Subject: Exoskeleton glove for a stroke rehabilitation laboratory

Hello,

We equip movement laboratories. One customer studies people who can close their right hand after a stroke but hardly open it. We need an instrumented hand exoskeleton glove that helps the hand open and records how each digit bends and how the hand is held. We expect to order 50 a year.

It must fit a large right hand: 225 mm round the knuckles and 175 mm round the wrist. From the wrist to the knuckles it is 90, 93, 84 and 78 mm, index to little finger; the next joints follow after 41, 48, 41 and 35 mm, and the last ones after 27, 27, 27 and 23 mm. The wearer must still make a full fist: 90, 100 and 70 degrees at the three joints.

We want at least 0.02 N m of opening help at the two outer joints of each finger and at the thumb's end joint. Knuckle help is needed on the ring finger now, and perhaps on the others later. These wrists are weak: hold them within 6 degrees against 3 N m.

Keep it under 200 g, within 170 mm up the forearm and 40 mm above the back of the wrist. People lean on things, so allow for 100 N on top, and for a drop from 1 m. The cloth gets sweaty and must be washable by hand.

It runs from 5 V USB, or for 5 hours by itself, at a mean draw of 0.3 W. The laboratory's cameras need one 16 mm reflective ball with an M3 thread on each digit.

The maker is a small glove and orthotics workshop. It can't pay for moulds or dies, and one person does all the sewing. Making cost should stay below €900 each.

Regards

# The design

## What the hand asks for

The wearer closes the hand, so help is needed in one direction only. The hard cases are:

- a straight finger, where any spring is weakest and 0.02 N m is still due;
- a full fist, where cloth, sensors and springs must all give way;
- 3 N m at the wrist. The straps cross the palm about 60 mm from the wrist, so they hold 3 / 0.06 = 50 N. Their run at the little finger's edge is upright and the one at the index side leans by 38 degrees, so the pull in them is 50 / (1 + cos 38°) = 28 N.

## Four choices that fix the layout

| Question | Taken | Rejected, at the brief's limits |
|---|---|---|
| What opens the hand | Silicone rings | Five motor-driven cords: 5 × 10 N × 20 mm in 1 s is 1 W, or 4 J from the supply at 25% efficiency; one opening every 10 s takes 0.4 W on average, against 0.3 W |
| What reads the joints | Ten resistive bend strips: 10 × 3.3² / 20 kΩ = 5 mW | An inertial sensor on each of twelve segments: 12 × 40 mW = 0.48 W |
| What holds the wrist | A hollow splint on the back of the hand | A splint in the palm, which fills the grip; a single plate, which is too limp (below) |
| How the splint is made | Sintered PA12 | A mould at, say, €15,000 is €300 a glove in the first year, a third of the cost aim |

One inertial sensor stays, on the splint, for the hand's attitude.

## A splint that must be stiff and light

The splint runs from the knuckles over the back of the wrist to the thumb side of the forearm, about 200 mm in all. From the hooks to the wrist it has two skins with two webs between them. Near the wrist the skins are 1.5 mm thick and, at the crown, 5.2 mm apart. As a flat strip that gives (8.2³ − 5.2³) / 12 = 34 mm⁴ per mm of width; the same nylon as one 3 mm plate gives 2.25, a fifteenth. Further forward the skins are 1 mm.

I estimate at most 3.8 degrees and 30 MPa at 3 N m, against a strength of about 48 MPa. Straps and flesh give on top of that. Both figures are still to be tested.

Sintering asks for a way out for the powder, so the hollow has five 4 mm holes.

A hand strap is folded round a 4 mm bar on the splint, and its end closes on it by hook and loop. That end takes half of the 28 N over 27 × 18 mm, which is 14 / 4.9 = 2.9 N/cm². A palm strap hooks on a peg at the index side, and the two meet under the palm by hook and loop. The forearm strap passes inside a keeper on the splint's tail, over a foam pad. There 3 N m pulls with about 3 / 0.073 = 41 N on about as large a face, three times as much, so this strap is laced to the keeper through six holes.

## Opening each joint

Each finger carries three nylon saddles. A ring of 2.5 mm silicone cord spans each of its two outer joints. I expect 2 to 4 N when straight and about 10 N in a fist, to be tested.

At a middle joint a bend strip lies under the ring, so two bars lift the ring over it. Their height is set by the fist: at 100 degrees the ring still clears the strip's pocket by 0.6 mm. The fingers' end joints have no strip, and there the ring runs over the saddles' round noses.

| Joint | Straight, at 2 N | Fully bent, at 10 N |
|---|---|---|
| Middle, three large fingers | 20 mm: 0.040 N m | 12.4 mm: 0.12 N m |
| Middle, little finger | 18.4 mm: 0.037 N m | 11.4 mm: 0.11 N m |
| End, three large fingers | 13.3 mm: 0.027 N m | 9.7 mm: about 0.1 N m |
| End, little finger | 12.3 mm: 0.025 N m | 8.8 mm: about 0.09 N m |
| Thumb end | 19.5 mm: 0.039 N m | 14.4 mm: 0.14 N m |

For the knuckles the splint has thirteen hooks in four rows, about 10 mm apart. One ring goes from a hook to the ring finger's first saddle; a hook further back pulls harder. The other rows wait for later needs. A hook's neck is 4.5 mm thick. 10 N at 2.2 mm above its seat gives 22 / 8.9 = 2.5 MPa, even without its ramp.

The wearer's muscles move the wrist and the other joints. There are no motors, reducers or bearings.

## Strips that must slide

A knuckle strip lies about 13 mm above the joint's axis. A 90 degree bend draws it back by 13 × π/2 = 20 mm. It is therefore tacked only at its contacts, slides in a pocket, and reaches 21 to 23 mm past the knuckle. On the three large fingers the middle joint's strip is drawn back by 17 mm and reaches 20.5 mm past; on the little finger it is 15 mm and 18.5 mm.

## Pieces, materials and processes

The index, middle and ring fingers have equal outer segments, so they share sleeves, bands, tips and saddles. That cuts the number of patterns.

| Family | Material | Process, and what it asks of the shape |
|---|---|---|
| Glove back and side, knuckle backs, tips | Knit, 1 mm | Heat-set on a last, trimmed straight |
| Palm panels | Leather, 1 mm | Blocked damp on a last; it doesn't stretch, so it keeps the stalls from being drawn toward the fingertips |
| Sleeves, pockets, gussets | Knit or lining | Laser-cut flat, then rolled or creased |
| Grip bands | Silicone, 0.5 mm | Laser-cut, caught in the side seam |
| Straps | Webbing, 1.5 mm | Laser-cut, curved and sewn |
| Pads; splint liner | Foam; felt | Laser-cut and curved; steamed on a last |
| Hook patches | Hook tape, 1 mm | Laser-cut, glued under the splint |
| Splint, saddles, strap eye, chip cover | PA12 | Sintered; sewn pieces have 1.5 mm holes |
| Marker bases | Acetal, 1 mm | Laser-cut |
| Main and inertial boards | FR4 | Etched and soldered |

Bought parts are the rings, bend strips, marker balls and studs, cell, connectors, link banks, cable tie, screws and inserts. The board screws are A4 stainless steel, as one stands close over the compass.

## Board, cell and leads

The 60 by 54 mm board lies over the cell, not behind it, which keeps the forearm part short. The highest point is 52 mm above the wrist's centre, and the top of the wrist there is at 18.5 mm or more, so the stack stands at most 34 mm high. Pillars of 4 mm help to carry it. If one took all 100 N, it would see 100 / 12.6 = 8 MPa.

The cell holds 3.7 V × 0.5 Ah = 1.85 Wh. At 0.3 W that is 6.2 hours, which leaves a fifth for losses and ageing.

Ten lead pairs run over the glove's back to one twelve-way plug. Those that cross a knuckle have a bow of about 20 mm of slack behind it. The USB lead is held by a clip on the splint.

## Sewing order and washing

With one person sewing, each finger's sleeves stay open until pocket, bands and tip are on; the side seam comes last. Knuckle panels, saddles and leads follow, then two foam pads on the glove's back. The splint gets its hook patches, liner, cell and boards on the bench, and the forearm strap is laced to it. Then the glove's rear pad is pressed onto a hook patch under the splint, the straps are closed, and the rings and markers are fitted.

For washing, the knuckle ring is unhooked, the plug is drawn, the leads are pulled out of their clip and the glove peels off the patch, with its two pads. The strips stay in it, with sealed contacts. The liner peels off a patch of its own, the hand strap is opened and drawn off its bar, and the forearm strap is unlaced and comes off with its pad. Glued or sewn to the splint, all these would stay with the electronics and could only be wiped. The cell is held by a pull-tab tape under the board.

## Check against the brief

One change called for below is not yet in the model: it still has the splint that isn't stiffened.

| Target | Verdict |
|---|---|
| Opening help, 0.02 N m | 0.025 N m at the weakest joint, from an estimated pull: to be tested |
| Knuckle help | Ring fitted on the ring finger, hooks ready for the others; torque to be tested |
| Full fist | Middle joints clear by 0.6 mm; whole hand to be tested |
| Wrist within 6 degrees at 3 N m | Missed by this sum: 3.8 estimated for the splint alone, and up to 4 more for liner, straps and flesh, make 7.8, to which the hook and loop that washing asks for adds its own give. Before release the splint must be made three times as stiff, which makes 3.8 / 3 + 4 = 5.3 and leaves 0.7 for the hook and loop, and tested, as the glove can't be relied on to hold a weak wrist without it; that costs some weight and height. How much of the 3.8 degrees comes from the hollow and how much from the tail has to be worked out first: more room between the skins stiffens only the hollow, and the tail has one skin |
| Under 200 g | Planned at 140 g; a tally of pieces comes nearer 160 g, before the splint is stiffened: to be weighed with the stiffer one |
| 170 mm up the forearm | Met: about 152 mm, not counting the USB lead |
| 40 mm above the wrist | 34 mm now. Near the wrist, 5 mm more between the skins gives (13.2³ − 10.2³) / 12 = 103 mm⁴ per mm, three times the present 34, and a stack of 39 mm: to be checked on the stiffer splint. The hook and loop under it takes no height, as the liner's felt and hooks are 3 mm together |
| 100 N on top; 1 m drop | To be tested |
| 5 V, 0.3 W, 5 hours | 5 V met; draw and running time to be tested |
| Record each digit and the hand | Ten joints and the attitude are read; accuracy to be tested |
| Camera markers | Met: five 16 mm balls on M3 studs |
| Fit to the given hand | Cut to these sizes; to be tried on |
| Hand washing | Glove, pads, liner and straps all come off the splint, on which only two hook patches stay. The strips' seals are to be tested, and so is the hold of the hook and loop under the straps' pull; its give counts toward the wrist's 6 degrees |
| €900 | Not costed; served by having no moulds, flat-cut cloth and shared finger pieces. Parts and hours must be added up before release, the hours also to show that one person can sew 50 a year |

These weak spots stay open until the buyer has answered:

- The fingers' end joints are not read, but worked out from the middle joints. The thumb's base is found only by its marker. If the laboratory needs these joints read, each must get a strip of its own.
- A sound adult's full wrist effort, about 8 N m, would overload the splint: 30 × 8 / 3 = 80 MPa against 48. Its most stressed place is the foot of the second index hook, which must be thickened, like every other place that would pass 48 MPa, if any wearer can push that hard.
- The rings help a weak hand, but don't overcome strong spasticity. How strong it is in these wearers has to be asked, and the rings chosen to suit.

design.py (build123d, millimetres) builds the pieces and their assembly, and ends with product, the parts list, where each made piece names the folder of its shop programs. Its other words: bodies: what moves as one, the first standing still; joins: how the copies of a body hold; joints: a tree, each at 0 in the pose drawn; cables: drawn only; order: each copy with the way it comes from, and how far; show: about six seconds of the product at work; stands: false if it is held, hung or bolted down; mounted: what a wall, door or bench holds; slings: cloth or cord fast to two bodies; bends: pressed aside as the other moves; yearly: how many are made in a year; spec: the ratings, loads, sizes and flows of such a product; drives: what moves each axis. Part 1 of 3:

FILE: design.py
"""Instrumented hand exoskeleton glove, right hand, on its wearer's arm.

The shell is a splint: it runs from the knuckles round the thumb side of the forearm, and holds the wrist.
The wearer closes the hand; rubber tensioners between the hooks of the shell and the finger saddles open it again.
Ten bend strips, an inertial sensor and five reflective markers record the movement. There are no motors.
Pieces of hand and forearm have their origin in the wrist's centre; the fingers point to -x, the thumb to -y.
"""

import math
from bisect import bisect
from collections import namedtuple
from functools import cache
from itertools import accumulate, pairwise

from build123d import *


WRIST_HEIGHT = 120

# ---- cloth
KNIT = 1.0  # polyester-elastane power knit, which stretches to twice its length and keeps a heat-set shape
THIN = 0.5  # pockets, side gussets, silicone grip bands
WEBBING = 1.5
SEAM = 0.2  # side seams are whipped edge to edge, with a bite of 3
LAP = 5  # cross seams are lapped, and sewn while the cloth lies open
GRIP = 0.3  # over knuckles and fingertips the glove is this much smaller than the hand, a side
EASE = 0.05  # between cloth and skin
STITCH_HOLE = 1.5  # where nylon is sewn to cloth

# ---- digits: width, height and corner of a stall at its root; each lap toward the tip takes one thickness off
Size = namedtuple("Size", "width height corner")
FINGER, LITTLE, THUMB = Size(25, 21, 9.5), Size(23, 19, 8.5), Size(29, 25, 11.5)
# The stall begins so far before its first joint; width of its grip bands; length of its strip; its posts, from their joints
Stall = namedtuple("Stall", "before band strip posts")
LONG, SHORT = Stall(21, 10, 36, (-11, 14, 13)), Stall(17, 8, 30, (-8, 12, 11))
Digit = namedtuple("Digit", "knuckle size proximal middle end stall")
FINGERS = {  # middle and end lengths
    "index": Digit((-90, -24, 1.5), FINGER, 41, 27, 25, LONG),
    "middle": Digit((-93, 1.5, 3), FINGER, 48, 27, 25, LONG),
    "ring": Digit((-84, 27, 3), FINGER, 41, 27, 25, LONG),
    "little": Digit((-78, 51.5, 1.5), LITTLE, 35, 23, 22, SHORT),
}
END_SLEEVE = 11  # it reaches so far past the end joint
CROTCHES = {("index", "middle"): -109, ("middle", "ring"): -104, ("ring", "little"): -96}  # 15 to 18 past the knuckles
THUMB_KNUCKLE = (-42.5, -53, -14)
THUMB_HEADING, THUMB_DROOP, THUMB_ROLL = 33, 9, 20
THUMB_METACARPAL, THUMB_PROXIMAL, THUMB_END = 44, 32, 35
THUMB_KINK = 16  # between metacarpal and phalanges
THUMB_BASE, THUMB_BASE_LENGTH = Size(35, 28, 13), 55
THUMB_BASE_AT = (9, -4, -1.5)  # the middle of its seam, from the knuckle
THUMB_BASE_AXIS = (1, -0.15, 0)
THUMB_BALL, CARPUS, SKIN_DEPTH = 7, (18, 11), 1.5  # radii in the wearer's joints, and what covers them

# ---- ranges of the wearer's joints
WRIST_BEND, WRIST_TILT = [-4, 4], [-2, 2]  # in the splint: what liner, straps and flesh give
KNUCKLE_BEND, KNUCKLE_SPREAD, MIDDLE_BEND, END_BEND = [0, 90], [-15, 15], [0, 100], [0, 70]
THUMB_SWING, THUMB_KNUCKLE_BEND, THUMB_END_BEND = [0, 50], [0, 55], [0, 80]

# ---- glove: rows of x, y0, y1, z0, z1, fullness
SIDE_SEAM = -5
KNUCKLE_SEAM_X, CUFF_END_X, CUFF_VENT = -56, 14, (-14, 29)
THUMB_SEAM_Y, PALM_SEAM_Z = -36.5, -9.5  # the glove's mouth for the thumb, and where back and palm meet beside it
KNUCKLE_LANES = (-40, *[(a.knuckle[1] + b.knuckle[1]) / 2 + (a.size.width - b.size.width) / 4 for a, b in pairwise(FINGERS.values())], 60)  # where the knuckle panels part
VALLEY = 3  # the valleys between the knuckles deepen with this power of the way to the finger
GLOVE = [(*row, SIDE_SEAM) for row in [
    (-66, -36.5, 58, -13, 19, 3.8),
    (-54, -36, 54, -15, 19.5, 3.4),
    (-38, -35.5, 45, -21, 21, 2.9),
    (-25, -35.5, 39, -23, 21.5, 2.7),
    (-10, -35, 35, -23, 22, 2.5),
    (2, -33.5, 33.5, -22.5, 21.5, 2.4),
    (18, -31.5, 34, -22.5, 20.5, 2.4),
]]
FOREARM = [
    (0, -32, 32.5, -21.5, 18.5, 2.4, -5),
    (12, -30.5, 32.5, -21.5, 18.5, 2.4, -5),
    (32, -28, 35, -22, 20, 2.4, -4),
    (60, -25, 39, -24, 22, 2.3, -2),
    (100, -24, 43, -27, 25, 2.3, 0),
    (150, -29, 45, -31, 28, 2.2, 0),
    (200, -35, 46, -35, 31, 2.2, 0),
    (240, -37, 46, -37, 33, 2.2, 0),
]
THUMB_WEB = [(-67, -33), (-67, -58), (-42, -42), (-46, -33)]


def grown(rows, out):
    """These rows, larger by so much all round."""
    return [(x, y0 - out, y1 + out, z0 - out, z1 + out, n, mid) for x, y0, y1, z0, z1, n, mid in rows]


# ---- shell
SHELL_WALL, TAIL_WALL, LINER = 1.6, 2.4, 3
LINER_X, LINER_EDGE = (16, 54), (-1, 1)  # its ends; y of its upper and z of its lower edge
SHELL = [(*row, SIDE_SEAM) for row in [  # its inside
    (-110, -38, 61, -11, 19, 4),
    (-98, -39, 62, -11, 20, 4),
    (-84, -39, 62.5, -11, 21, 3.8),
    (-66, -39, 62.5, -11, 22.3, 3.6),
    (-54, -39, 57, -11, 23.2, 3.2),
    (-38, -43, 48, -13, 24.2, 2.7),
    (-22, -47, 41, -17, 24.6, 2.5),
    (-8, -47, 37, -21, 24.6, 2.4),
    (6, -43, 36, -24, 24.2, 2.4),
    (19, -35.5, 36.5, -25, 23, 2.4),
]] + grown(FOREARM[2:6], LINER)
FACE = grown(SHELL[:2], SHELL_WALL) + [(*row, SIDE_SEAM) for row in [  # its outside, which swells over the hollow
    (-84, -40.5, 64.5, -13, 22.8, 3.7),
    (-66, -42.5, 67.5, -13, 26.8, 2.6),
    (-54, -44, 62, -13, 29.8, 2.2),
    (-38, -46, 52, -15, 32.5, 2),
    (-22, -49, 42.5, -19, 33.3, 2),
    (-8, -49.5, 36.5, -23, 32.8, 2),
    (6, -45.5, 32, -26, 32.6, 2),
    (19, -37.5, 25, -27, 31.5, 2),
]] + grown(FOREARM[2:4], LINER + TAIL_WALL) + grown(FOREARM[4:6], LINER + SHELL_WALL)
# From the hooks to the wrist the shell has two skins, with two webs between; two bays open into the box under the cell's tray, the third has a powder hole at each end
SHELL_SKIN, NECK_SKIN, NECK_X, RIB_SKIN, SHELL_WEB = 1, 1.5, (-8, 19), 1.6, 1  # both skins thicken over the wrist
HOLLOW = [(-76, -10), (-62, -20), (-50, -26), (-33, -26), (-18, -37), (-6, -36), (6, -33), (9, -28), (18, -22), (18, 4), (9, 6.5), (2, 10.5), (-25, 32), (-27, 27.5), (-39, 32.5), (-54, 35), (-68, 42), (-76, 33)]
HOLLOW_WEBS = [[(-80, -3), (-36, -9), (-8, -15), (30, -11.5)], [(-80, 17), (-36, 9), (-8, -1.6), (0, -0.8)]]
POWDER_HOLE, POWDER_HOLES = 4, [(-70, -10), (-70, 9), (-69, 30), (-20, 18)]
SHELL_EDGE = [  # the outline from above, in runs between corners; the first is the middle of the rolled front rim
    [(-80, 54), (-84, 47.5), (-86.5, 41), (-91.5, 35.5), (-92, 28), (-93.5, 22.5), (-99.5, 18.5), (-103, 11), (-104.5, -3), (-104, -19), (-101.5, -27)],
    [(-101.5, -27), (-98, -32), (-91, -34.5), (-79, -34.5), (-62, -34), (-46, -29), (-36, -28), (-28, -31.5), (-18, -39), (-9, -43), (-1, -42.5)],
    [(-1, -42.5), (4, -30)],
    [(4, -30), (64, -18)],
    [(64, -18), (58, -6), (49, 2.5), (37, 5), (24, 5.5), (12, 8), (3, 13), (-9, 24), (-20, 31), (-36, 38.5), (-50, 45), (-59, 53.5), (-71, 58), (-80, 54)],
]
SHELL_HEM = 13.5  # its edge beside the forefinger is blunted at this height
RIM, RIM_PROUD = 1.6, 1.3  # its radius, and its middle over the shell's inside, with which it is flush; a bay in it keeps the ring finger's tensioner in line
HOOKS = {
    "index": [(-96, -19.5), (-86, -18.5), (-76, -17.5)],
    "middle": [(-96, 7.5), (-86, 5.5), (-76, 3.5), (-66, 2)],
    "ring": [(-85, 28), (-75, 26), (-65, 24)],
    "little": [(-74, 44), (-65, 40.5), (-56, 37)],
}
RIB_TAILS = {
    "index": [(-65.5, -16.5), (-56, -15), (-42, -13.5)],
    "middle": [(-55.5, 1.5), (-36, -0.5), (-1, -8.5)],
    "ring": [(-54.5, 22), (-36, 17.5), (4, -2)],
    "little": [(-46, 34), (-37, 31), (-24, 24.5)],
}
RIB_WIDTH, RIB_HEIGHT, RIB_SEAT = 11, 3.6, 0.9
HOOK_NECK, HOOK_GAP, HOOK_HEAD, HOOK_CROWN, HOOK_LIP, HOOK_RAMP = 4.5, 3.5, 7.6, 2.2, 0.8, 4.8
UNDERPAD, UNDERPAD_SIZE, UNDERPAD_FLAT, UNDERPAD_RADIUS = 2, (24, 24), 12, 40
UNDERPAD_AT, UNDERPAD_PITCH = (-31, 1, 21.1), 1.5
# Foam under the front of the plate, where the straps pull; its teeth lie beside the strips, and the channels clear pockets, boots and the leads' bows
KNUCKLE_PAD, KNUCKLE_PAD_AT, KNUCKLE_PAD_PITCH, KNUCKLE_PAD_RUN = 5, (-64, -6, 17.5), 4, [42, (55, 35)]
KNUCKLE_PAD_EDGE = [(-44, -26), (-44, 31), (-52, 31), (-52, 16), (-84, 16.5), (-84, 8.5), (-57, 8.5), (-57, -25), (-84, -28), (-84, -33.5), (-62, -32)]

# ---- straps on the hand: runs of a length, or of an inner radius and an angle
TAB_WIDTH, TAB_AT, TAB_HEADING, TAB_SLOPE = 20, (-90, -25, 22.5), 10, 20
TAB_RUN, TAB_TAIL, TAB_CORNER = [11, (5, 50), 10], [(5, -50), 2], 5.5
TAB_PEG, TAB_PEG_CORNER, TAB_MARGIN, TAB_PEG_LIP = (7, 3), 1.2, 4, (2, 1.4)  # the lip reaches so far over the tab's end, against the pull, and is thick
TAB_EYE, TAB_EYE_STITCHES = 3, (6, (2.5, 7.5))  # its thickness; holes so far to each side, and so far down the slope
LAND_DEPTH, LAND_FLARE = 5, 45  # the eye's seat: how far down it runs into the wall, and the slope of its sides
HAND_STRAP_WIDTH, HAND_STRAP_AT, HAND_STRAP_HEADING, HAND_STRAP_SLOPE = 18, (-49.5, 44.5, 21.5), 152, 40
HAND_STRAP_RUN = [8, (12, 50), 9, (13, 90), 59]  # under the hand
STRAP_BAR, STRAP_LUG, STRAP_PLAY = 4, (12, 5, 3), 1.2  # the bar that the hand strap is folded round; length, height and thickness of its two lugs
FOLD_ANGLE, FOLD_LAP = 45, 1.5 * HAND_STRAP_WIDTH  # the folded end closes on the strap by hook and loop, and is opened for washing
PALM_STRAP_RUN = [(6, 37), 10, (12, 73), 52]  # from the tab's slope
HAND_STRAP_SKEW, PALM_STRAP_SKEW = 12, (24, 28)  # they cross the palm behind its creases

# ---- saddles, tensioners, markers
SADDLE_WIDTH, SADDLE_DECK, SADDLE_SHOULDER, SADDLE_DROP = 18, 2.8, 0.3, 3  # heights from the back of the stall
SADDLE_NOSE, SADDLE_GAP, SADDLE_TAIL = 2.5, 0.4, 4.5  # radius under the tensioner; between two saddles; past the last post
SADDLE_EARS, EAR_WALL, EAR_STITCH_Y = (8.5, 21), 1.5, 8.6  # by which a root saddle is sewn to the lap
SADDLE_STITCH_Y, FREE_CLOTH = 7.2, 9.5  # no stitch lies nearer to a joint, so that the knit can stretch
TUNNEL = (13.8, 8, 1.4)  # for the strip's pocket: width at foot and roof, height
CHEEK = (4, 1.2, 3.2)  # length, thickness, height over the deck
BRIDGE_BAR, BRIDGE_CHEEK, BRIDGE_CLEAR = 2.4, 3.4, 0.6  # the bar that carries a tensioner over a strip, its cheeks' length, and the room over the pocket at full bend
BRIDGE_NOTCH = 6  # under the bar the deck is open, so that its edge doesn't scrape the pocket
POST, POST_HEAD, POST_HEAD_THICK, POST_CORE, POST_FLOOR = 6.5, 9.5, 1.2, 4.4, 1
CORD, TENSIONER_WIDTH, TENSIONER_THICK, TENSIONER_PLAY = 2.5, 2.1, 2.2, 0.2  # free, and as stretched
CHANNEL = POST + 2 * (TENSIONER_WIDTH + TENSIONER_PLAY)
MARKER, MARKER_FLAT, MARKER_BORE = 16, 0.8, 10
MARKER_BASE, MARKER_BASE_THICK, MARKER_BASE_HOLE = 16, 1, 3.4
STUD, STUD_PITCH, STUD_LENGTH, STUD_IN, STUD_HOLE = 3, 0.5, 12, 6, 3.2
GUSSET_ANGLE, GUSSET_LENGTH, GUSSET_BACK = 30, 22, 4

# ---- bend strips: one for each joint that is read; a finger's end joint follows its middle joint, and is worked out from it
KNUCKLE_STRIP, STRIP_WIDTH, STRIP_THICK = 44, 6.4, 0.5
BOOT = (4, 1.2)  # length and thickness of the seal over a strip's contacts
# Each tip lies further past its joint than a fist draws it back (21 at a knuckle, 17 at a middle joint), and short of the next strip or joint
KNUCKLE_STRIPS = {  # tip; heading, slope and roll. Film and pocket twist with the cloth, and are drawn flat
    "index": ((-113, -24, 11.8), 6, 6.5, 3),
    "middle": ((-116, 1.5, 13.8), 0, 5.4, 0),
    "ring": ((-107, 27, 13.3), -2, 6.4, -1),
    "little": ((-99, 51.5, 11), -13, 8.2, -6),
}
THUMB_STRIP_TIP = 14  # past the thumb's knuckle
POCKET_PLAY, POCKET_BEND, POCKET_END, KNUCKLE_POCKET_LEG = 0.2, 1, 1, 2.5
LEAD, LEAD_BOW, BOW_RADIUS = 0.8, 13, 2.6  # a lead that crosses a knuckle has a bow of 20 slack behind it
LEAD_WAYS = {  # on the glove's back, round the underpad; they are couched to it from the bows on, once all seams are sewn
    "thumb": [(-18, -34), (-20, -31), (-26, -29), (-33, -28.5), (-36, -26), (-33, -23), (-20, -22.5), (-10, -12), (-7, 2), (-1, 8.5), (6, 11)],  # one bow for knuckle and base
    "index": [(-50, -18.5), (-22, -19), (-13, -10), (-9.5, 3), (-2, 10), (6, 12)],
    "middle": [(-60, 0), (-52, -9), (-45, -15.5), (-22, -15.5), (-15.5, -8), (-12, 5), (-3, 12), (6.5, 13)],
    "ring": [(-45, 20), (-20, 18.5), (-10, 15), (6.5, 14)],
    "little": [(-39, 29), (-20, 21), (-10, 17.5), (7, 15)],
}

# ---- board over the wrist, in its own frame: x toward the elbow, underside at z = 0
BOARD, BOARD_THICK, BOARD_CORNER = (60, 54), 1.2, 2.5
BOARD_AT, BOARD_TURN = (24.5, -10, 46), 6
BOARD_SCREWS, BOARD_RESTS = [(-19, 13), (-19, -1)], [(26.5, 23.5), (26.5, -23.5)]  # sunk in the cover, under the rear corners
BOARD_PILLARS, PILLAR, PILLAR_DEPTH = [(-25, -23), (-10, -21.5), (-27, 19.5)], 4, 36  # under the radio and the front corners
SCREW, SCREW_LENGTH, SCREW_HOLE, SCREW_HEAD, SCREW_WELL = 2.5, 8, 3, 2.1, 5.6
INSERT, INSERT_LENGTH, INSERT_HOLE = 3.5, 4, 3.4  # the sintered hole closes by 0.2, and the insert is melted in
PITCH, LINKS, LINK_SPAN, LINK_LEG, LINK_HOLE = 2.54, 10, 5.08, 0.9, 1.0
LINK_BANKS = [(6, -0.2), (13.4, 2.3)]
LINK_BODY, LINK_LIFT = (6.4, 3.4), 1.4
COVER = [(-24, 18), (-6, 18), (-6, 6.5), (2.2, 6.5), (2.2, -14.5), (-5.5, -14.5), (-5.5, -26.5), (-24, -26.5)]
COVER_HEIGHT, COVER_WALL, COVER_TOP, COVER_SEAT = 4.3, 1, 1.2, 2.2
USB_AT, USB_SOCKET, USB_TONGUE = (25.5, 6.5), (5.2, 7.5, 2.5), (3.5, 6.9, 1.85)  # Micro-USB B
USB_GRIP, USB_NECK = (13, 10, 6), 1.5
PLUG_GRIP = 0.02  # a plug is this much fuller than its socket, a side
PH_PITCH, PH_BODY, PH_PLUG, PH_OFFSET = 2, (4.5, 6), 2, 0.55  # JST PH
PH_SOCKETS = {"harness": (12, (-2, 23.5), 0), "sensor": (4, (3.5, -23.5), 0), "cell": (3, (19.5, -21.5), 90)}
TIE_WIDTH, TIE_THICK, TIE_HEAD = 3.6, 1.2, (6, 6, 4.5)
CELL, CELL_AT, CELL_PLAY = (37, 25, 6), (8, -2), 0.6  # 602535 with its protection board
TRAY_WALL, TRAY_FLOOR, TRAY_RIM, POST_DEPTH, BOSS, REST, GUSSET = 1.2, 12.5, 4, 7, 7.6, 5, 3
BOX_DEPTH, BOX_BEVEL, BOX_DOOR, TIE_PLAY = 22, 10, (-8, -17), 0.5  # the box under the tray: its cut corner, y and z of its powder hole
STRINGER_NOSE, TAIL_RIB = (-12, -17), (38, -26)  # z where its two side ribs run out at the front; x and z of the one on the tail
HAUNCH_X, HAUNCH_Z, HAUNCH_FOOT = 24, (-18, -37), 5  # outside the tail's rib: where it begins, its top and foot, its width at the foot
IMU_BOARD, IMU_CORNER, IMU_THICK = (18, 15), 1, 0.8
IMU_WIRE_X, IMU_WIRE_PITCH, IMU_LEAD = 7, 3.6, 1.6
IMU_LEAD_WAY = [(-21, -12, -6), (-20.5, -17, -5), (-17, -22.5, -9), (-10, -25.5, -13), (-2, -24, -13)]
IMU_AT, IMU_PLAY, IMU_RIM, IMU_SHELF = (-20.8, -2, -11), 0.3, 1, 1.2  # on a shelf that hangs from the tray by one edge, so that the splint doesn't strain it
IMU_LEG = (3, 1.2, 7)  # under the shelf's free corner, at the lead: width, thickness, depth; it is thin along the arm, and gives as the splint bends

# ---- the shell's tail on the forearm, pad and strap
CUFF_LEAN, CUFF_CORNER = 65, 7  # it faces so far from the arm's back toward the thumb side
CUFF_EDGE = [(-14, 14), (-14, -10), (20, -11), (42, -18), (95, -18), (95, 2), (74, 6), (62, 14)]  # seen that way
PAD_AT, PAD_HEADING, PAD_PITCH = (85, 18, -1.5), 9, 2.5
PAD_ROLL, PAD_RADIUS, PAD_FOAM, PAD_CROWN = 40, 23, 6, 5
PAD_EDGE = [(-41, 8), (-26, -10), (-15, -17), (10, -21), (35, -22), (57, -25), (66, -18), (67, -11), (57, 9), (47, 23), (37, 26), (-38, 26)]
PAD_CORNER, PAD_BINDING = 6, 3
STRAP_WIDTH, STRAP_SLANT, STRAP_X = 18, 23, -1
STRAP_ROUND = [(-3, 0.5, 25.2), (21, -8, 10), (-16.5, 0.5, 25.2)]  # y, z, radius: under the arm, pad's edge, thumb side
STRAP_TAIL_WIDTH, STRAP_TAIL_X = 13, -3
KEEPER_WALL, KEEPER_LAP, KEEPER_HOLES = 2.8, 5, (158, 168, 178)  # it laps the wall on both sides of the strap's recess; degrees round the arm
TETHER, HARNESS = 2.2, 3.2  # the blue lead; the ten strip leads, bundled
CLIP_WALL, CLIP_LENGTH, CLIP_BORE, CLIP_MOUTH = 1.2, 5, 0.1, 0.9  # bore over the lead, which sinters 0.2 closer; mouth as a share of it
TETHER_CLIP_AT, HARNESS_CLIP_AT, HARNESS_CLIP_TURN = (47, -33.4, -1), (13, 9.8, 24), -16
JOINER_AT, JOINER = ((156, -26, -25), (173, -38, -31)), 6
HOST_PLUG_AT, HOST_PLUG, HOST_PLUG_NOSE = (231, -81), (24, 16, 8), (12, 12, 4.5)  # USB A


# ================================================================ lofted bodies
def spaced(fine, count):
    """Points that part the line through these fine ones into so many equal steps, and its length."""
    run = [0, *accumulate((b - a).length for a, b in zip(fine, fine[1:]))]
    spots = [(bisect(run, s := run[-1] * k / count) - 1, s) for k in range(1, count)]
    return [fine[0], *(fine[i] + (fine[i + 1] - fine[i]) * ((s - run[i]) / (run[i + 1] - run[i])) for i, s in spots), fine[-1]], run[-1]


def arch(x, y0, y1, z, n, mid):
    """Fine points across X at x, from y1 at height mid over height z to y0. n: 2 an ellipse, 4 nearly square."""
    turns = [k * math.pi / 400 for k in range(401)]
    rise = [abs(math.sin(t)) ** (2 / n) if 0 < k < 400 else 0 for k, t in enumerate(turns)]
    return [Vector(x, (y0 + y1 + (y1 - y0) * math.copysign(abs(math.cos(t)) ** (2 / n), math.cos(t))) / 2, mid + (z - mid) * r) for t, r in zip(turns, rise)]


def section_wire(x, y0, y1, z0, z1, n, mid):
    """The outline across X at x: y0 to y1 wide at height mid, z0 to z1 high."""
    edges = []
    for z in (z1, z0):
        points, length = spaced(arch(x, y0, y1, z, n, mid), 12)
        ways = [Vector(0, 0, way * (z - mid)).normalized() * (length / 12) for way in (1, -1)]
        edges.append(Edge.make_spline(points, ways, parameters=list(range(13)), scale=False))
    return Wire(edges)


def row_at(rows, x, wall=0.0):
    """The row at x, on curves through the given rows that never overshoot them; set in by wall all round."""
    steps = [b[0] - a[0] for a, b in zip(rows, rows[1:])]
    rates = [[(v - u) / h for u, v in zip(a, b)] for a, b, h in zip(rows, rows[1:], steps)]
    slopes = [rates[0], *([2 * p * q / (p + q) if p * q > 0 else 0 for p, q in zip(a, b)] for a, b in zip(rates, rates[1:])), rates[-1]]
    k = min(max(bisect([r[0] for r in rows], x) - 1, 0), len(steps) - 1)
    h, t = steps[k], (x - rows[k][0]) / steps[k]
    ends = list(zip(rows[k], rows[k + 1], slopes[k], slopes[k + 1]))
    row = [(1 + 2 * t) * (1 - t) ** 2 * a + t * (1 - t) ** 2 * h * p + t * t * (3 - 2 * t) * b + t * t * (t - 1) * h * q for a, b, p, q in ends]
    lean = [6 * t * (1 - t) * (b - a) / h + (1 - t) * (1 - 3 * t) * p + t * (3 * t - 2) * q for a, b, p, q in ends]
    y0, y1, z0, z1 = (row[i] + wall * math.hypot(1, lean[i]) * (1 if i % 2 else -1) for i in range(1, 5))
    return x, y0, y1, z0, z1, row[5], row[6]


def body(rows, wall=0.0, count=14):
    """A smooth solid along X through the rows."""
    first, last = rows[0][0], rows[-1][0]
    return Solid.make_loft([section_wire(*row_at(rows, first + (last - first) * k / (count - 1), wall)) for k in range(count)])


def crown(rows, x, y, wall=0.0):
    """The point on the back of such a body, above x, y."""
    _, y0, y1, _, z1, n, mid = row_at(rows, x, wall)
    return Vector(x, y, mid + (z1 - mid) * (1 - min(abs((2 * y - y0 - y1) / (y1 - y0)), 1) ** n) ** (1 / n))


def crown_plane(rows, x, y, heading=(1, 0)):
    """The plane that touches the back there, with its x along heading."""
    along, across = (crown(rows, x + dx, y + dy) - crown(rows, x - dx, y - dy) for dx, dy in (heading, (-heading[1], heading[0])))
    return Plane(crown(rows, x, y), x_dir=along, z_dir=along.cross(across))


def span(x0=-300, x1=300, y0=-300, y1=300, z0=-300, z1=300):
    """A block between these limits, to trim with."""
    return Solid.make_box(x1 - x0, y1 - y0, z1 - z0, Plane((x0, y0, z0)))


@cache
def glove_form(wall=0.0):
    return body(GLOVE, wall)


@cache
def shell_form(wall=0.0):
    return body(SHELL, wall, count=30)


def skin_form(rows, side):
    """What lies one skin outside (1) or inside (-1) these rows of the shell."""
    return body([grown([row], side * (NECK_SKIN if NECK_X[0] <= row[0] <= NECK_X[1] else SHELL_SKIN))[0] for row in rows], count=30)


@cache
def forearm_form(wall=0.0):
    return body(FOREARM, wall, count=16)


# ================================================================ sections of sleeves and straps
def oval(size, inset=0.0):
    """A digit's section on the YZ plane, set in from the sleeve's outside."""
    with BuildSketch(Plane.YZ) as outline:
        RectangleRounded(size.width - 2 * inset, size.height - 2 * inset, size.corner - inset)
    return outline.sketch


def run_line(runs, thick, start=(0, 0), heading=180):
    """The middle of a strap's thickness on the YZ plane. A positive angle turns it to the left."""
    at, edges = Vector(0, *start), []
    toward = lambda angle: Vector(0, math.cos(math.radians(angle)), math.sin(math.radians(angle)))
    for run in runs:
        if isinstance(run, tuple):
            radius, angle = run[0] + thick / 2, run[1]
            side = math.copysign(90, angle)
            centre = at + toward(heading + side) * radius
            edges.append(Edge.make_three_point_arc(*(centre + toward(heading - side + angle * k / 2) * radius for k in range(3))))
            heading += angle
        else:
            edges.append(Edge.make_line(at, at + toward(heading) * run))
        at = edges[-1] @ 1
    return edges


def sleeve_line(size, thick=KNIT):
    """Once round a sleeve, from the seam on its side."""
    flat, side, bend = size.width - 2 * size.corner, size.height - 2 * size.corner, (size.corner - thick, 90)
    return run_line([(side - SEAM) / 2, bend, flat, bend, side, bend, flat, bend, (side - SEAM) / 2], thick, ((size.width - thick) / 2, SEAM / 2), 90)


def ribbon(line, thick):
    """The section of cloth that follows such a line."""
    sides = []
    for way in (thick / 2, -thick / 2):
        beside = lambda edge, t: edge @ t + Vector(1, 0, 0).cross(edge % t) * way
        sides.append([Edge.make_line(beside(e, 0), beside(e, 1)) if e.geom_type == GeomType.LINE else Edge.make_three_point_arc(*(beside(e, k / 2) for k in range(3))) for e in line])
    ends = [Edge.make_line(sides[0][k] @ t, sides[1][k] @ t) for k, t in ((0, 0), (-1, 1))]
    return Face(Wire([*sides[0], *sides[1], *ends]))


def belt_line(circles, out):
    """Once round these circles (y, z, radius), so far outside them, from a seam in the last straight run."""
    runs = []
    for (y0, z0, r0), (y1, z1, r1) in zip(circles[-1:] + circles[:-1], circles):
        angle = math.atan2(z1 - z0, y1 - y0) - math.acos((r0 - r1) / math.hypot(y1 - y0, z1 - z0))
        way = Vector(0, math.cos(angle), math.sin(angle))
        runs.append(Edge.make_line(Vector(0, y0, z0) + way * (r0 + out), Vector(0, y1, z1) + way * (r1 + out)))
    edges = []
    for a, b in zip(runs, runs[1:] + runs[:1]):
        edges += [a, Edge.make_tangent_arc(a @ 1, a % 1, b @ 0)]
    half = SEAM / 2 / runs[0].length
    return [Edge.make_line(runs[0] @ (0.5 + half), runs[0] @ 1), *edges[1:], Edge.make_line(runs[0] @ 0, runs[0] @ (0.5 - half))]


def tailored(line, thick, keep, drop=None):
    """Cloth that follows the line, trimmed by solids, with its edges cut square to it."""
    middle = Compound(Shell([Face.extrude(edge.moved(Pos(-100, 0, 0)), (200, 0, 0)) for edge in line]).intersect(keep).faces())
    middle = middle.cut(drop) if drop else middle
    faces = max(Face.sew_faces(middle.faces()), key=lambda group: sum(face.area for face in group))
    with BuildPart() as cloth:
        add([Solid.thicken(face, way * thick / 2) for face in faces for way in (1, -1)])
    return cloth.part


# ================================================================ places
WRIST = Pos(0, 0, WRIST_HEIGHT)
THUMB_FRAME = Pos(THUMB_KNUCKLE) * Rot(0, 0, THUMB_HEADING) * Rot(0, -THUMB_DROOP, 0) * Rot(THUMB_ROLL, 0, 0)
THUMB_BASE_TURN = Rot(0, 0, THUMB_KINK)
THUMB_BASE_FRAME = THUMB_FRAME * Pos(THUMB_BASE_AT) * THUMB_BASE_TURN
THUMB_ROOT = (THUMB_FRAME * Rot(0, 0, THUMB_KINK) * Pos(THUMB_METACARPAL, 0, 0)).position
BOARD_FRAME = Pos(BOARD_AT) * Rot(0, 0, BOARD_TURN)
STRAP_FRAME = Pos(PAD_AT) * Rot(0, 0, PAD_HEADING) * Rot(0, -PAD_PITCH, 0)
PAD_FRAME = STRAP_FRAME * Rot(-PAD_ROLL, 0, 0)
UNDERPAD_FRAME = Pos(UNDERPAD_AT) * Rot(0, -UNDERPAD_PITCH, 0)
KNUCKLE_PAD_FRAME = Pos(KNUCKLE_PAD_AT) * Rot(0, -KNUCKLE_PAD_PITCH, 0)
HARNESS_CLIP_FRAME = Pos(HARNESS_CLIP_AT) * Rot(0, 0, HARNESS_CLIP_TURN)
IMU_PLACE = Pos(IMU_AT) * Rot(0, 0, -90)
TAB_FRAME = Pos(TAB_AT) * Rot(0, 0, TAB_HEADING) * Rot(TAB_SLOPE, 0, 0)
HAND_STRAP_FRAME = Pos(HAND_STRAP_AT) * Rot(0, 0, HAND_STRAP_HEADING) * Rot(HAND_STRAP_SLOPE, 0, 0)


def lapped(size, laps=1):
    """The section inside so many laps."""
    return Size(size.width - 2 * laps * KNIT, size.height - 2 * laps * KNIT, size.corner - laps * KNIT)


def strip_start(stall):
    """The contacts of a stall's strip, from its first joint toward the tip."""
    return LAP + THIN - stall.before


def sleeve_end(stall):
    return strip_start(stall) + stall.strip + POCKET_END + THIN


def root_x(name):
    """Where a finger's stall begins."""
    return FINGERS[name].knuckle[0] - FINGERS[name].proximal + FINGERS[name].stall.before


def tip_start(name):
    """Where a digit's tip panels begin, from its end joint toward the tip."""
    return (sleeve_end(LONG) if name == "thumb" else END_SLEEVE) - LAP


def bridge_height(size):
    """The middle of the two bars beside a joint that has a strip: at full bend the tensioner between them still clears the pocket."""
    half_bend = math.radians((THUMB_END_BEND if size == lapped(THUMB) else MIDDLE_BEND)[1] / 2)
    pocket = size.height / 2 + STRIP_THICK + POCKET_PLAY + THIN
    return (pocket + BRIDGE_CLEAR - BRIDGE_BAR / 2 + (SADDLE_GAP + BRIDGE_BAR / 2) * math.sin(half_bend)) / math.cos(half_bend)


def level(size, k):
    """On a post: the underside of a tensioner on the deck (0), of one on the bars (1), and of the head over that (2)."""
    if k == 0:
        return size.height / 2 + SADDLE_DECK + TENSIONER_PLAY
    return bridge_height(size) + BRIDGE_BAR / 2 + EASE + (k - 1) * (TENSIONER_THICK + TENSIONER_PLAY)


def hook_plane(row, k):
    """The seat of a hook on its rib."""
    (x0, y0), (x1, y1) = HOOKS[row][:2]
    return crown_plane(FACE, *HOOKS[row][k], Vector(x1 - x0, y1 - y0).normalized().to_tuple()[:2]).offset(RIB_SEAT)


# ================================================================ forms of knuckles, thumb and tips
KNUCKLE_STEPS, KNUCKLE_SECTIONS = 16, 7


@cache
def knuckle_ends(name, side, inset):
    """Points over the back (side 1) or palm (-1) of a finger's lane, about its axis: at the hand, and at the stall."""
    (_, y, z), size, k = FINGERS[name].knuckle, FINGERS[name].size, list(FINGERS).index(name)
    _, y0, y1, z0, z1, n, mid = row_at(GLOVE, KNUCKLE_SEAM_X, inset)
    near, far = (arch(0, y0, y1, high, n, mid) for high in (z1, z0)[::side])
    around, _ = spaced(far[200:0:-1] + near + far[-2:200:-1], 4000)
    flat, wall = size.width / 2 - size.corner, size.height / 2 - size.corner
    hand = [p - (0, y, z) for p in around if KNUCKLE_LANES[k] + inset < p.Y < KNUCKLE_LANES[k + 1] - inset and side * (p.Z - z) > wall]
    stall = [Vector(0, way * flat, side * wall) + Vector(0, size.corner - inset, 0).rotate(Axis.X, side * (start + a)) for way, start in ((1, 0), (-1, 90)) for a in range(91)]
    return spaced(hand, KNUCKLE_STEPS)[0], spaced(stall, KNUCKLE_STEPS)[0]


def knuckle_points(name, x, side=1, inset=0.0):
    """The same at x. The ridge runs straight from hand to finger; the valleys beside it deepen only near the crotch."""
    hand, stall = knuckle_ends(name, side, inset)
    way_to = lambda end: min((x - KNUCKLE_SEAM_X) / (end - KNUCKLE_SEAM_X), 1)
    mix = lambda a, b, share: a + (b - a) * share
    across = lambda row, p: (p.Y - row[0].Y) / (row[-1].Y - row[0].Y)
    crotch = lambda k: next((end for pair, end in CROTCHES.items() if pair[k] == name), root_x(name))
    t, first, last = way_to(root_x(name)), hand[KNUCKLE_STEPS // 2].Z, stall[KNUCKLE_STEPS // 2].Z
    edges = [mix(hand[k].Y, stall[k].Y, way_to(crotch(k))) for k in (0, -1)]
    return [Vector(x, *FINGERS[name].knuckle[1:]) + (0, mix(*edges, mix(across(hand, a), across(stall, b), t ** VALLEY)), mix(first, last, t) * mix(a.Z / first, b.Z / last, t ** VALLEY))
            for a, b in zip(hand, stall)]


def stations(end):
    return [KNUCKLE_SEAM_X + (end - KNUCKLE_SEAM_X) * k / KNUCKLE_SECTIONS for k in range(KNUCKLE_SECTIONS + 1)]


@cache
def knuckle_form(name, inset=0.0, lap=LAP):
    """A finger's share of the hand, from the knuckle seam to the end of the lap over its stall."""
    wires = []
    for x in stations(root_x(name)):
        back, palm = (Edge.make_spline(knuckle_points(name, x, side, inset), parameters=list(range(KNUCKLE_STEPS + 1))) for side in (1, -1))
        wires.append(Wire([back, Edge.make_line(back @ 1, palm @ 1), palm, Edge.make_line(palm @ 0, back @ 0)]))
    form = Solid.make_loft(wires)
    return form.fuse(Solid.extrude(Face(wires[-1]), (-lap, 0, 0))) if lap else form


def web(pair, inset, reach):
    """The palm between two knuckles, as far as their crotch; reach is to each side of their seam."""
    y = KNUCKLE_LANES[list(FINGERS).index(pair[1])] + reach[0]
    edge = lambda x, side: side * min(side * knuckle_points(n, x, side, inset)[end].Z for n, end in zip(pair, (0, -1))) - side * SEAM
    xs = [KNUCKLE_SEAM_X + LAP, *stations(CROTCHES[pair] + SEAM)]
    corners = [(x, y, edge(min(x, KNUCKLE_SEAM_X), side)) for side in (1, -1) for x in xs[::side]]
    return Solid.extrude(Face(Wire.make_polygon(corners)), (0, reach[1] - reach[0], 0))


@cache
def thumb_cone(inset=0.0, lap=LAP):
    """From the ball of the thumb to the end of the lap over its stall."""
    with BuildPart() as part:
        with BuildSketch(Plane(THUMB_BASE_AT, x_dir=(0, 1, 0), z_dir=(1, 0, 0))) as base:
            RectangleRounded(THUMB_BASE.width / math.cos(math.radians(THUMB_KINK)) - 2 * inset, THUMB_BASE.height - 2 * inset, THUMB_BASE.corner - inset)
        root = oval(THUMB, inset).moved(Pos(LONG.before - THUMB_PROXIMAL, 0, 0))
        loft([base.sketch, root])
        if lap:
            extrude(root, lap, dir=(-1, 0, 0))
    return part.part


def thumb_way(inset):
    """The ball of the thumb, on into the hand."""
    return Solid.extrude(oval(THUMB_BASE, inset).face().moved(Pos(-2 * LAP, 0, 0)), (THUMB_BASE_LENGTH + 2 * LAP, 0, 0)).moved(THUMB_BASE_FRAME)


@cache
def hand_form(inset=0.0):
    """The hand behind the knuckles, with the ball of the thumb."""
    hand, thumb = glove_form(inset), thumb_way(inset)
    with BuildPart() as part:
        add([hand, thumb])
        fillet(new_edges(hand, thumb, combined=part.part), KNIT + inset)
    return part.part


def tip_form(size, length, inset, start):
    with BuildPart() as part:
        extrude(oval(size, inset).moved(Pos(-start, 0, 0)), length - inset - start, dir=(-1, 0, 0))
        fillet(part.faces().sort_by(Axis.X)[0].edges(), size.corner - inset - THIN)
    return part.part


# ================================================================ the wearer: a prop
def flesh(size, x0, x1, inset=KNIT):
    """A length of finger that fills such a sleeve."""
    return Solid.extrude(oval(size, inset).face().moved(Pos(x0, 0, 0)), (x1 - x0, 0, 0))


def crease(size, x, angle):
    """The wedge on the palm side of a joint that closes as it bends."""
    reach = size.height * math.tan(math.radians(angle / 2))
    return Solid.extrude(Face(Wire.make_polygon([(x, -30, 0), (x - reach, -30, -size.height), (x + reach, -30, -size.height)])), (0, 60, 0))


def joint_ball(size):
    return size.height / 2 - 2 * KNIT - SKIN_DEPTH


def phalanx(solids, size, bend, length=0, next_bend=None):
    with BuildPart() as part:
        for solid in solids:
            add(solid)
        if next_bend:
            add(crease(size, -length, next_bend[1]), mode=Mode.SUBTRACT)
            with Locations((-length, 0, 0)):
                Sphere(joint_ball(size))
        add(crease(size, 0, bend[1]), mode=Mode.SUBTRACT)
        Sphere(joint_ball(size) + EASE / 2, mode=Mode.SUBTRACT)
    return part.part


@cache
def ray(name):
    """A finger's share of the palm, with its halves of the webs, about its knuckle."""
    webs = [web(pair, KNIT + THIN, (-3 * KNIT, 0) if name == pair[0] else (0, 3 * KNIT)) for pair in CROTCHES if name in pair]
    return knuckle_form(name, KNIT - GRIP, 0).fuse(*webs).moved(Pos(FINGERS[name].knuckle).inverse())


def make_wearer_proximal(name):
    digit = FINGERS[name]
    shaft = flesh(lapped(digit.size), -digit.proximal, digit.stall.before - digit.proximal)
    return phalanx([ray(name) & span(x1=0), shaft], digit.size, KNUCKLE_BEND, digit.proximal, MIDDLE_BEND)


def make_wearer_middle(name):
    size, length, step = FINGERS[name].size, FINGERS[name].middle, LAP - sleeve_end(FINGERS[name].stall)
    return phalanx([flesh(lapped(size), step, 0), flesh(lapped(size, 2), -length, step, KNIT - GRIP)], size, MIDDLE_BEND, length, END_BEND)


def make_wearer_end(name):
    size, step = FINGERS[name].size, tip_start(name)
    return phalanx([flesh(lapped(size, 2), -step, 0, KNIT - GRIP), tip_form(lapped(size, 3), FINGERS[name].end, KNIT - GRIP, step)], size, END_BEND)


def make_wearer_knuckle(size):
    with BuildPart() as part:
        Sphere(joint_ball(size))
    return part.part


def make_wearer_carpus(more=0.0):
    with BuildPart() as part:
        with BuildSketch():
            Ellipse(CARPUS[1] + more, CARPUS[0] + more)
            split(bisect_by=Plane.YZ)
        revolve(axis=Axis.Y)
    return part.part


def make_wearer_thumb_metacarpal():
    """A bone from root to knuckle, and the ball of the thumb round it, less the flesh that folds as it swings."""
    with BuildPart() as part:
        add(thumb_way(KNIT - GRIP).moved(THUMB_FRAME.inverse()) & span(x0=THUMB_BASE_AT[0]))
        add(thumb_cone(KNIT - GRIP, 0) & span(x0=0))
        add(span(y0=THUMB_SEAM_Y - THUMB_BALL).moved(THUMB_FRAME.inverse()), mode=Mode.SUBTRACT)
        add(crease(THUMB, 0, THUMB_KNUCKLE_BEND[1]), mode=Mode.SUBTRACT)
        Sphere(joint_ball(THUMB))
        with Locations(THUMB_BASE_TURN * Pos(THUMB_METACARPAL, 0, 0)):
            Sphere(THUMB_BALL)
        add(Solid.make_cone(joint_ball(THUMB) - 2, THUMB_BALL - 1, THUMB_METACARPAL, Plane.YZ.rotated((0, 0, THUMB_KINK))))
    return part.part


def make_wearer_thumb_proximal():
    shaft = flesh(lapped(THUMB), -THUMB_PROXIMAL, LONG.before - THUMB_PROXIMAL)
    return phalanx([thumb_cone(KNIT - GRIP, 0) & span(x1=0), shaft], THUMB, THUMB_KNUCKLE_BEND, THUMB_PROXIMAL, THUMB_END_BEND)


def make_wearer_thumb_end():
    step = tip_start("thumb")
    return phalanx([flesh(lapped(THUMB), -step, 0), tip_form(lapped(THUMB, 2), THUMB_END, KNIT - GRIP, step)], THUMB, THUMB_END_BEND)


def make_wearer_hand():
    """In one piece as far as the knuckles."""
    with BuildPart() as part:
        add(hand_form(KNIT + SEAM))
        add(span(KNUCKLE_SEAM_X, -EASE, THUMB_SEAM_Y), mode=Mode.INTERSECT)
        for name, digit in FINGERS.items():
            with Locations(digit.knuckle):
                add((ray(name) & span(x0=0)) - crease(digit.size, 0, KNUCKLE_BEND[1]))
                Sphere(joint_ball(digit.size) + EASE / 2, mode=Mode.SUBTRACT)
        add(make_wearer_carpus(EASE / 2), mode=Mode.SUBTRACT)
        with Locations(THUMB_ROOT):
            Sphere(THUMB_BALL + EASE / 2, mode=Mode.SUBTRACT)
        add(Solid.make_cone(THUMB_BALL - 0.5, 2 * THUMB_BALL, THUMB_METACARPAL * 0.6, Plane(THUMB_ROOT, z_dir=Vector(THUMB_KNUCKLE) - THUMB_ROOT)), mode=Mode.SUBTRACT)
    return part.part


def make_wearer_forearm():
    with BuildPart() as part:
        add(forearm_form())
        add(make_wearer_carpus(EASE / 2).moved(Rot(0, 180, 0)), mode=Mode.SUBTRACT)
    return part.part


# ================================================================ glove
def half(side, z=0):
    """All above (side 1) or below (-1) a side seam."""
    return span(**{"z0" if side > 0 else "z1": z + side * EASE / 5})


def glove_panel(reach):
    with BuildPart() as part:
        add(hand_form())
        add(reach, mode=Mode.INTERSECT)
        add(hand_form(KNIT), mode=Mode.SUBTRACT)
    return part.part


def make_glove_panel(side):
    """The glove's back (1) or palm (-1) from cuff to knuckle seam. Both swell into the ball of the thumb, whose mouth is the whole bore of its sleeve."""
    return glove_panel(span(KNUCKLE_SEAM_X, CUFF_END_X, THUMB_SEAM_Y, CUFF_VENT[1]) & half(side, PALM_SEAM_Z))


def make_glove_side():  # a panel of its own, as set panels are trimmed straight
    """Round the little finger's edge of the hand; it ends at the cuff's vent."""
    return glove_panel(span(KNUCKLE_SEAM_X, CUFF_VENT[0], CUFF_VENT[1] + EASE / 5))


def make_knuckle_panel(name, side):
    """Back (1) or palm (-1) over a knuckle. It is sewn edge to edge to its neighbours, so that the glove is one room up to the crotches.
    The palm is leather: it doesn't stretch, and keeps the stall from being drawn toward the fingertip."""
    with BuildPart() as part:
        add(knuckle_form(name))
        add(half(side, FINGERS[name].knuckle[2]), mode=Mode.INTERSECT)
        add(knuckle_form(name, KNIT), mode=Mode.SUBTRACT)
        add([web(pair, KNIT, (-2 * KNIT, 2 * KNIT)) for pair in CROTCHES if name in pair], mode=Mode.SUBTRACT)
    return part.part


def sleeve(size, length, thick=KNIT):
    """A tube from x = 0 toward the fingertip."""
    with BuildPart() as part:
        extrude(ribbon(sleeve_line(size, thick), thick), length, dir=(-1, 0, 0))
    return part.part


def make_joint_sleeve(size, stall):
    """Over a finger's middle joint, or the thumb's end joint. It laps under the knuckle panels, and over what follows."""
    return sleeve(lapped(size), stall.before + sleeve_end(stall))


def make_end_sleeve(name):
    digit = FINGERS[name]
    return sleeve(lapped(digit.size, 2), LAP + digit.middle - sleeve_end(digit.stall) + END_SLEEVE)


def make_grip_band(size, stall):
    """Silicone, sewn inside the stall under a saddle; the finger stretches it by a twentieth or more."""
    return sleeve(lapped(size, 2), stall.band, THIN)


def tip_panel(size, length, start):
    """Half a fingertip, about the end joint; back and palm side are alike. The closed end bears the last tensioner's pull."""
    with BuildPart() as part:
        add(tip_form(size, length, 0, start))
        add(tip_form(size, length, KNIT, start), mode=Mode.SUBTRACT)
        split(bisect_by=Plane.XY)
    return part.part


def make_tip_panel(name):
    return tip_panel(lapped(FINGERS[name].size, 3), FINGERS[name].end, tip_start(name))


def make_thumb_tip_panel():
    return tip_panel(lapped(THUMB, 2), THUMB_END, tip_start("thumb"))


def gusset_line():
    size = lapped(FINGER)
    return run_line([size.height - 2 * size.corner, (size.corner, GUSSET_ANGLE)], THIN, ((size.width + THIN) / 2, size.corner - size.height / 2), 90)


def make_side_gusset():
    """The blue facing on the side of a finger."""
    with BuildPart() as part:
        extrude(ribbon(gusset_line(), THIN), GUSSET_LENGTH / 2, both=True)
    return part.part


def make_thumb_knuckle(side):
    """Back (1) or palm side (-1) of the thumb over its knuckle."""
    with BuildPart() as part:
        add(thumb_cone())
        add(half(side), mode=Mode.INTERSECT)
        add(thumb_cone(KNIT), mode=Mode.SUBTRACT)
    return part.part


def make_thumb_base():
    """The sleeve over the ball of the thumb, cut to meet the glove."""
    hand = span(y0=THUMB_SEAM_Y - SEAM).moved(THUMB_BASE_FRAME.inverse())
    return tailored(sleeve_line(THUMB_BASE), KNIT, span(EASE * 3, THUMB_BASE_LENGTH).moved(THUMB_BASE_TURN.inverse()), hand)


THUMB_WEB_PLANE = Plane(THUMB_FRAME)


def make_thumb_web():
    """The mesh between thumb and forefinger."""
    down = lambda x, y: THUMB_WEB_PLANE.to_local_coords(THUMB_WEB_PLANE.intersect(Axis((x, y, 0), (0, 0, 1))))
    with BuildPart() as part:
        with BuildSketch() as mesh:
            Polygon(*[down(*p).to_tuple()[:2] for p in THUMB_WEB], align=None)
            for solid in (glove_form().moved(THUMB_FRAME.inverse()), thumb_cone(), Solid.extrude(oval(lapped(THUMB)).face(), (-THUMB_PROXIMAL, 0, 0))):
                add(solid.intersect(Face.make_rect(300, 300, Plane.XY.offset(EASE))).faces()[0].moved(Pos(0, 0, -EASE)), mode=Mode.SUBTRACT)
        extrude(mesh.faces().sort_by(SortBy.AREA)[-1], KNIT / 2, both=True, dir=(0, 0, 1))
    return part.part


def make_bend_strip(length):
    """A laminated film with a round tip, and its contacts sealed in a boot at x = 0."""
    with BuildPart() as part:
        with BuildSketch():
            with Locations((-length / 2, 0)):
                SlotOverall(length, STRIP_WIDTH)
        extrude(amount=STRIP_THICK)
        with BuildSketch():
            RectangleRounded(BOOT[0], STRIP_WIDTH, BOOT[1] / 2, align=(Align.MAX, Align.CENTER))
        extrude(amount=BOOT[1])
    return part.part


def pocket_line(size, leg=None):
    """Over the strip, and down to the stall on both sides."""
    roof, flat = STRIP_THICK + POCKET_PLAY, size.width - 2 * size.corner
    slope = math.acos((size.corner - POCKET_BEND) / (size.corner - POCKET_BEND + roof))
    leg, angle = leg or (size.corner - POCKET_BEND) * math.tan(slope), math.degrees(slope)
    first = run_line([(POCKET_BEND, -angle), leg], THIN, (flat / 2, roof + THIN / 2), 0)[-1] @ 1
    return run_line([leg, (POCKET_BEND, angle), flat, (POCKET_BEND, angle), leg], THIN, (first.Y, first.Z), 180 - angle)


def make_strip_pocket(size, strip, leg=None):
    """Sewn on the outside of the glove along both sides and the far end. It guides all of the strip, whose boot is tacked at its mouth."""
    with BuildPart() as part:
        extrude(ribbon(pocket_line(size, leg), THIN), strip - BOOT[0] + POCKET_END, dir=(-1, 0, 0))
    return part.part

# ================================================================ exoskeleton
@cache
def rib(row):
    """A low seat under the hooks that rises behind them and runs out toward the wrist."""
    (x0, y0), (x1, y1) = HOOKS[row][:2]
    last, (rise, middle, tail) = HOOKS[row][-1], RIB_TAILS[row]
    path = Edge.make_spline([Vector(x0 - (x1 - x0) * 0.6, y0 - (y1 - y0) * 0.6), Vector(last), Vector(middle), Vector(tail)])
    start = (rise[0] - (path @ 0).X) / (tail[0] - (path @ 0).X)
    foot = start - 4 / path.length

    def lofted(stations):
        wires = []
        for t, width, height in stations:
            at, way = path @ t, path % t
            plane = crown_plane(FACE, at.X, at.Y, (way.X, way.Y))
            hump = [(0, -width / 2, -1.2), (0, -width / 4, 0.6 * height - 0.1), (0, 0, height), (0, width / 4, 0.6 * height - 0.1), (0, width / 2, -1.2)]
            wires.append(plane * Wire([Edge.make_spline([Vector(p) for p in hump]), Edge.make_line(hump[-1], hump[0])]))
        return Solid.make_loft(wires)

    seat = lofted([(start * k / 4, RIB_WIDTH * (1.3 if k else 0.9), RIB_SEAT if k else -0.3) for k in range(5)])
    nose = [(foot + back / path.length, RIB_WIDTH * wide, RIB_HEIGHT * high) for back, wide, high in ((-0.5, 0.7, 0.2), (0.5, 0.95, 0.62), (2, 1.1, 0.9), (4.5, 1.15, 1))]
    ridge = lofted([*nose, *[(start + (1 - start) * k / 6, RIB_WIDTH * (1.15 - 0.07 * k), RIB_HEIGHT * (1 - (k / 6) ** 1.4) - 0.05 * k) for k in range(1, 7)]])
    return seat, ridge


@cache
def hook():
    """A neck under a domed head, whose lip stands out toward the wrist; a ramp braces it toward the fingers."""
    with BuildPart() as part:
        with Locations((0, 0, -RIB_SEAT - 1)):
            Cylinder(HOOK_NECK / 2, RIB_SEAT + 1 + HOOK_GAP + THIN, align=(Align.CENTER, Align.CENTER, Align.MIN))
        with BuildSketch(Plane.XZ.shift_origin((HOOK_LIP, 0, HOOK_GAP))):
            with BuildLine():
                rim = Polyline((0, HOOK_CROWN), (0, 0), (HOOK_HEAD / 2, 0), (HOOK_HEAD / 2, HOOK_LIP))
                TangentArc(rim @ 0, rim @ 1, tangent=(1, 0))
            make_face()
        revolve(axis=Axis((HOOK_LIP, 0, 0), (0, 0, 1)))
        with BuildSketch(Plane.XZ):
            with Locations((0, -RIB_SEAT)):
                Ellipse(HOOK_RAMP, RIB_SEAT + HOOK_GAP + HOOK_CROWN / 2)
                Rectangle(HOOK_RAMP, 2 * HOOK_HEAD, align=(Align.MAX, Align.MIN), mode=Mode.INTERSECT)
        extrude(amount=(HOOK_NECK - THIN) / 2, both=True)
    return part.part


def land(frame, width, length):
    """A flat seat under the start of a strap; its sides flare into the wall."""
    with BuildPart() as part:
        with BuildSketch():
            with Locations((0, -length / 2)):
                Rectangle(width - 2, length - 1)
        extrude(amount=-LAND_DEPTH, taper=-LAND_FLARE)
    return part.part.moved(frame)


def clip(lead):
    """A springy C about Z, on a foot, with a flared mouth toward -y."""
    outside = lead / 2 + CLIP_WALL
    with BuildPart() as part:
        with BuildSketch():
            Circle(outside)
            Rectangle(lead + CLIP_WALL, outside + CLIP_WALL, align=(Align.CENTER, Align.MIN))
            Circle((lead + CLIP_BORE) / 2, mode=Mode.SUBTRACT)
            Polygon(*[(side * x, y) for side in (1, -1) for x, y in [(outside * 0.8, -outside), (CLIP_MOUTH * lead / 2, -lead / 2), (CLIP_MOUTH * lead / 2, 0)][::side]], align=None, mode=Mode.SUBTRACT)
        extrude(amount=CLIP_LENGTH / 2, both=True)
    return part.part


@cache
def shell_reach():
    """What the splint covers: the back of hand and wrist, and the thumb side of the forearm."""
    with BuildPart() as part:
        with BuildSketch(Plane.XY.offset(SIDE_SEAM + 1)):
            with BuildLine():
                for run in SHELL_EDGE:
                    Spline(*run)
            make_face()
        extrude(amount=40, dir=(0, 0, 1))
        with BuildSketch(Plane.XY.rotated((CUFF_LEAN, 0, 0)).offset(10)) as tail:
            Polygon(*CUFF_EDGE, align=None)
            fillet(tail.vertices(), CUFF_CORNER)
        extrude(amount=50)
        add(span(x1=KNUCKLE_SEAM_X, z1=SHELL_HEM), mode=Mode.SUBTRACT)
    return part.part


def front_rim():
    """The edge over which a knuckle's tensioner runs; it is rolled outward, away from the fingers."""
    edge = Edge.make_spline([Vector(p) for p in SHELL_EDGE[0]])
    path = Edge.make_spline([crown(SHELL, p.X, p.Y) + (0, 0, RIM_PROUD) for p in edge.positions([k / 30 for k in range(31)])])
    ends = [[(path @ t + path % t * way * RIM * out, path % t, RIM * share) for out, share in ((0.5, 0.87), (0.9, 0.45))][::way] for t, way in ((0, -1), (1, 1))]
    rings = [*ends[0], *[(path @ (k / 50), path % (k / 50), RIM) for k in range(51)], *ends[1]]
    return Solid.make_loft([Wire.make_circle(radius, Plane(at, x_dir=way.cross(Vector(0, 0, 1)), z_dir=way)) for at, way, radius in rings])


def hollow():
    """The room between the shell's two skins, and on through the box under the tray."""
    with BuildPart() as part:
        with BuildSketch() as cells:
            Polygon(*HOLLOW, align=None)
            fillet(cells.vertices(), POWDER_HOLE / 2)
        extrude(amount=BOARD_AT[2])
        add(skin_form(FACE, -1).fuse(*[rib(row)[1].moved(Pos(0, 0, -RIB_SKIN)) for row in HOOKS]), mode=Mode.INTERSECT)
        extrude(box_outline(TRAY_WALL).moved(BOARD_FRAME * Pos(0, 0, -TRAY_FLOOR - TRAY_WALL)), -BOX_DEPTH)
        add(skin_form(SHELL, 1), mode=Mode.SUBTRACT)
        add(stringers().moved(BOARD_FRAME), mode=Mode.SUBTRACT)
        with BuildSketch():
            for line in HOLLOW_WEBS:
                Polygon(*[(x, y - side * SHELL_WEB / 2) for side in (1, -1) for x, y in line[::side]], align=None)
        extrude(amount=BOARD_AT[2], mode=Mode.SUBTRACT)
    return part.part


def tab_peg():
    """A hook whose lip points against the strap's pull."""
    plies = TAB_EYE + 2 * WEBBING + SEAM
    with BuildPart() as part:
        for start, height, lip in ((-THIN, THIN + plies, 0), (plies, TAB_PEG_LIP[1], TAB_PEG_LIP[0])):
            with BuildSketch(Plane.XY.offset(start)):
                with Locations((0, lip - TAB_MARGIN)):
                    RectangleRounded(TAB_PEG[0], TAB_PEG[1] + lip, TAB_PEG_CORNER, align=(Align.CENTER, Align.MAX))
            extrude(amount=height)
        fillet(part.faces().sort_by(Axis.Z)[-1].edges(), THIN)
    return part.part
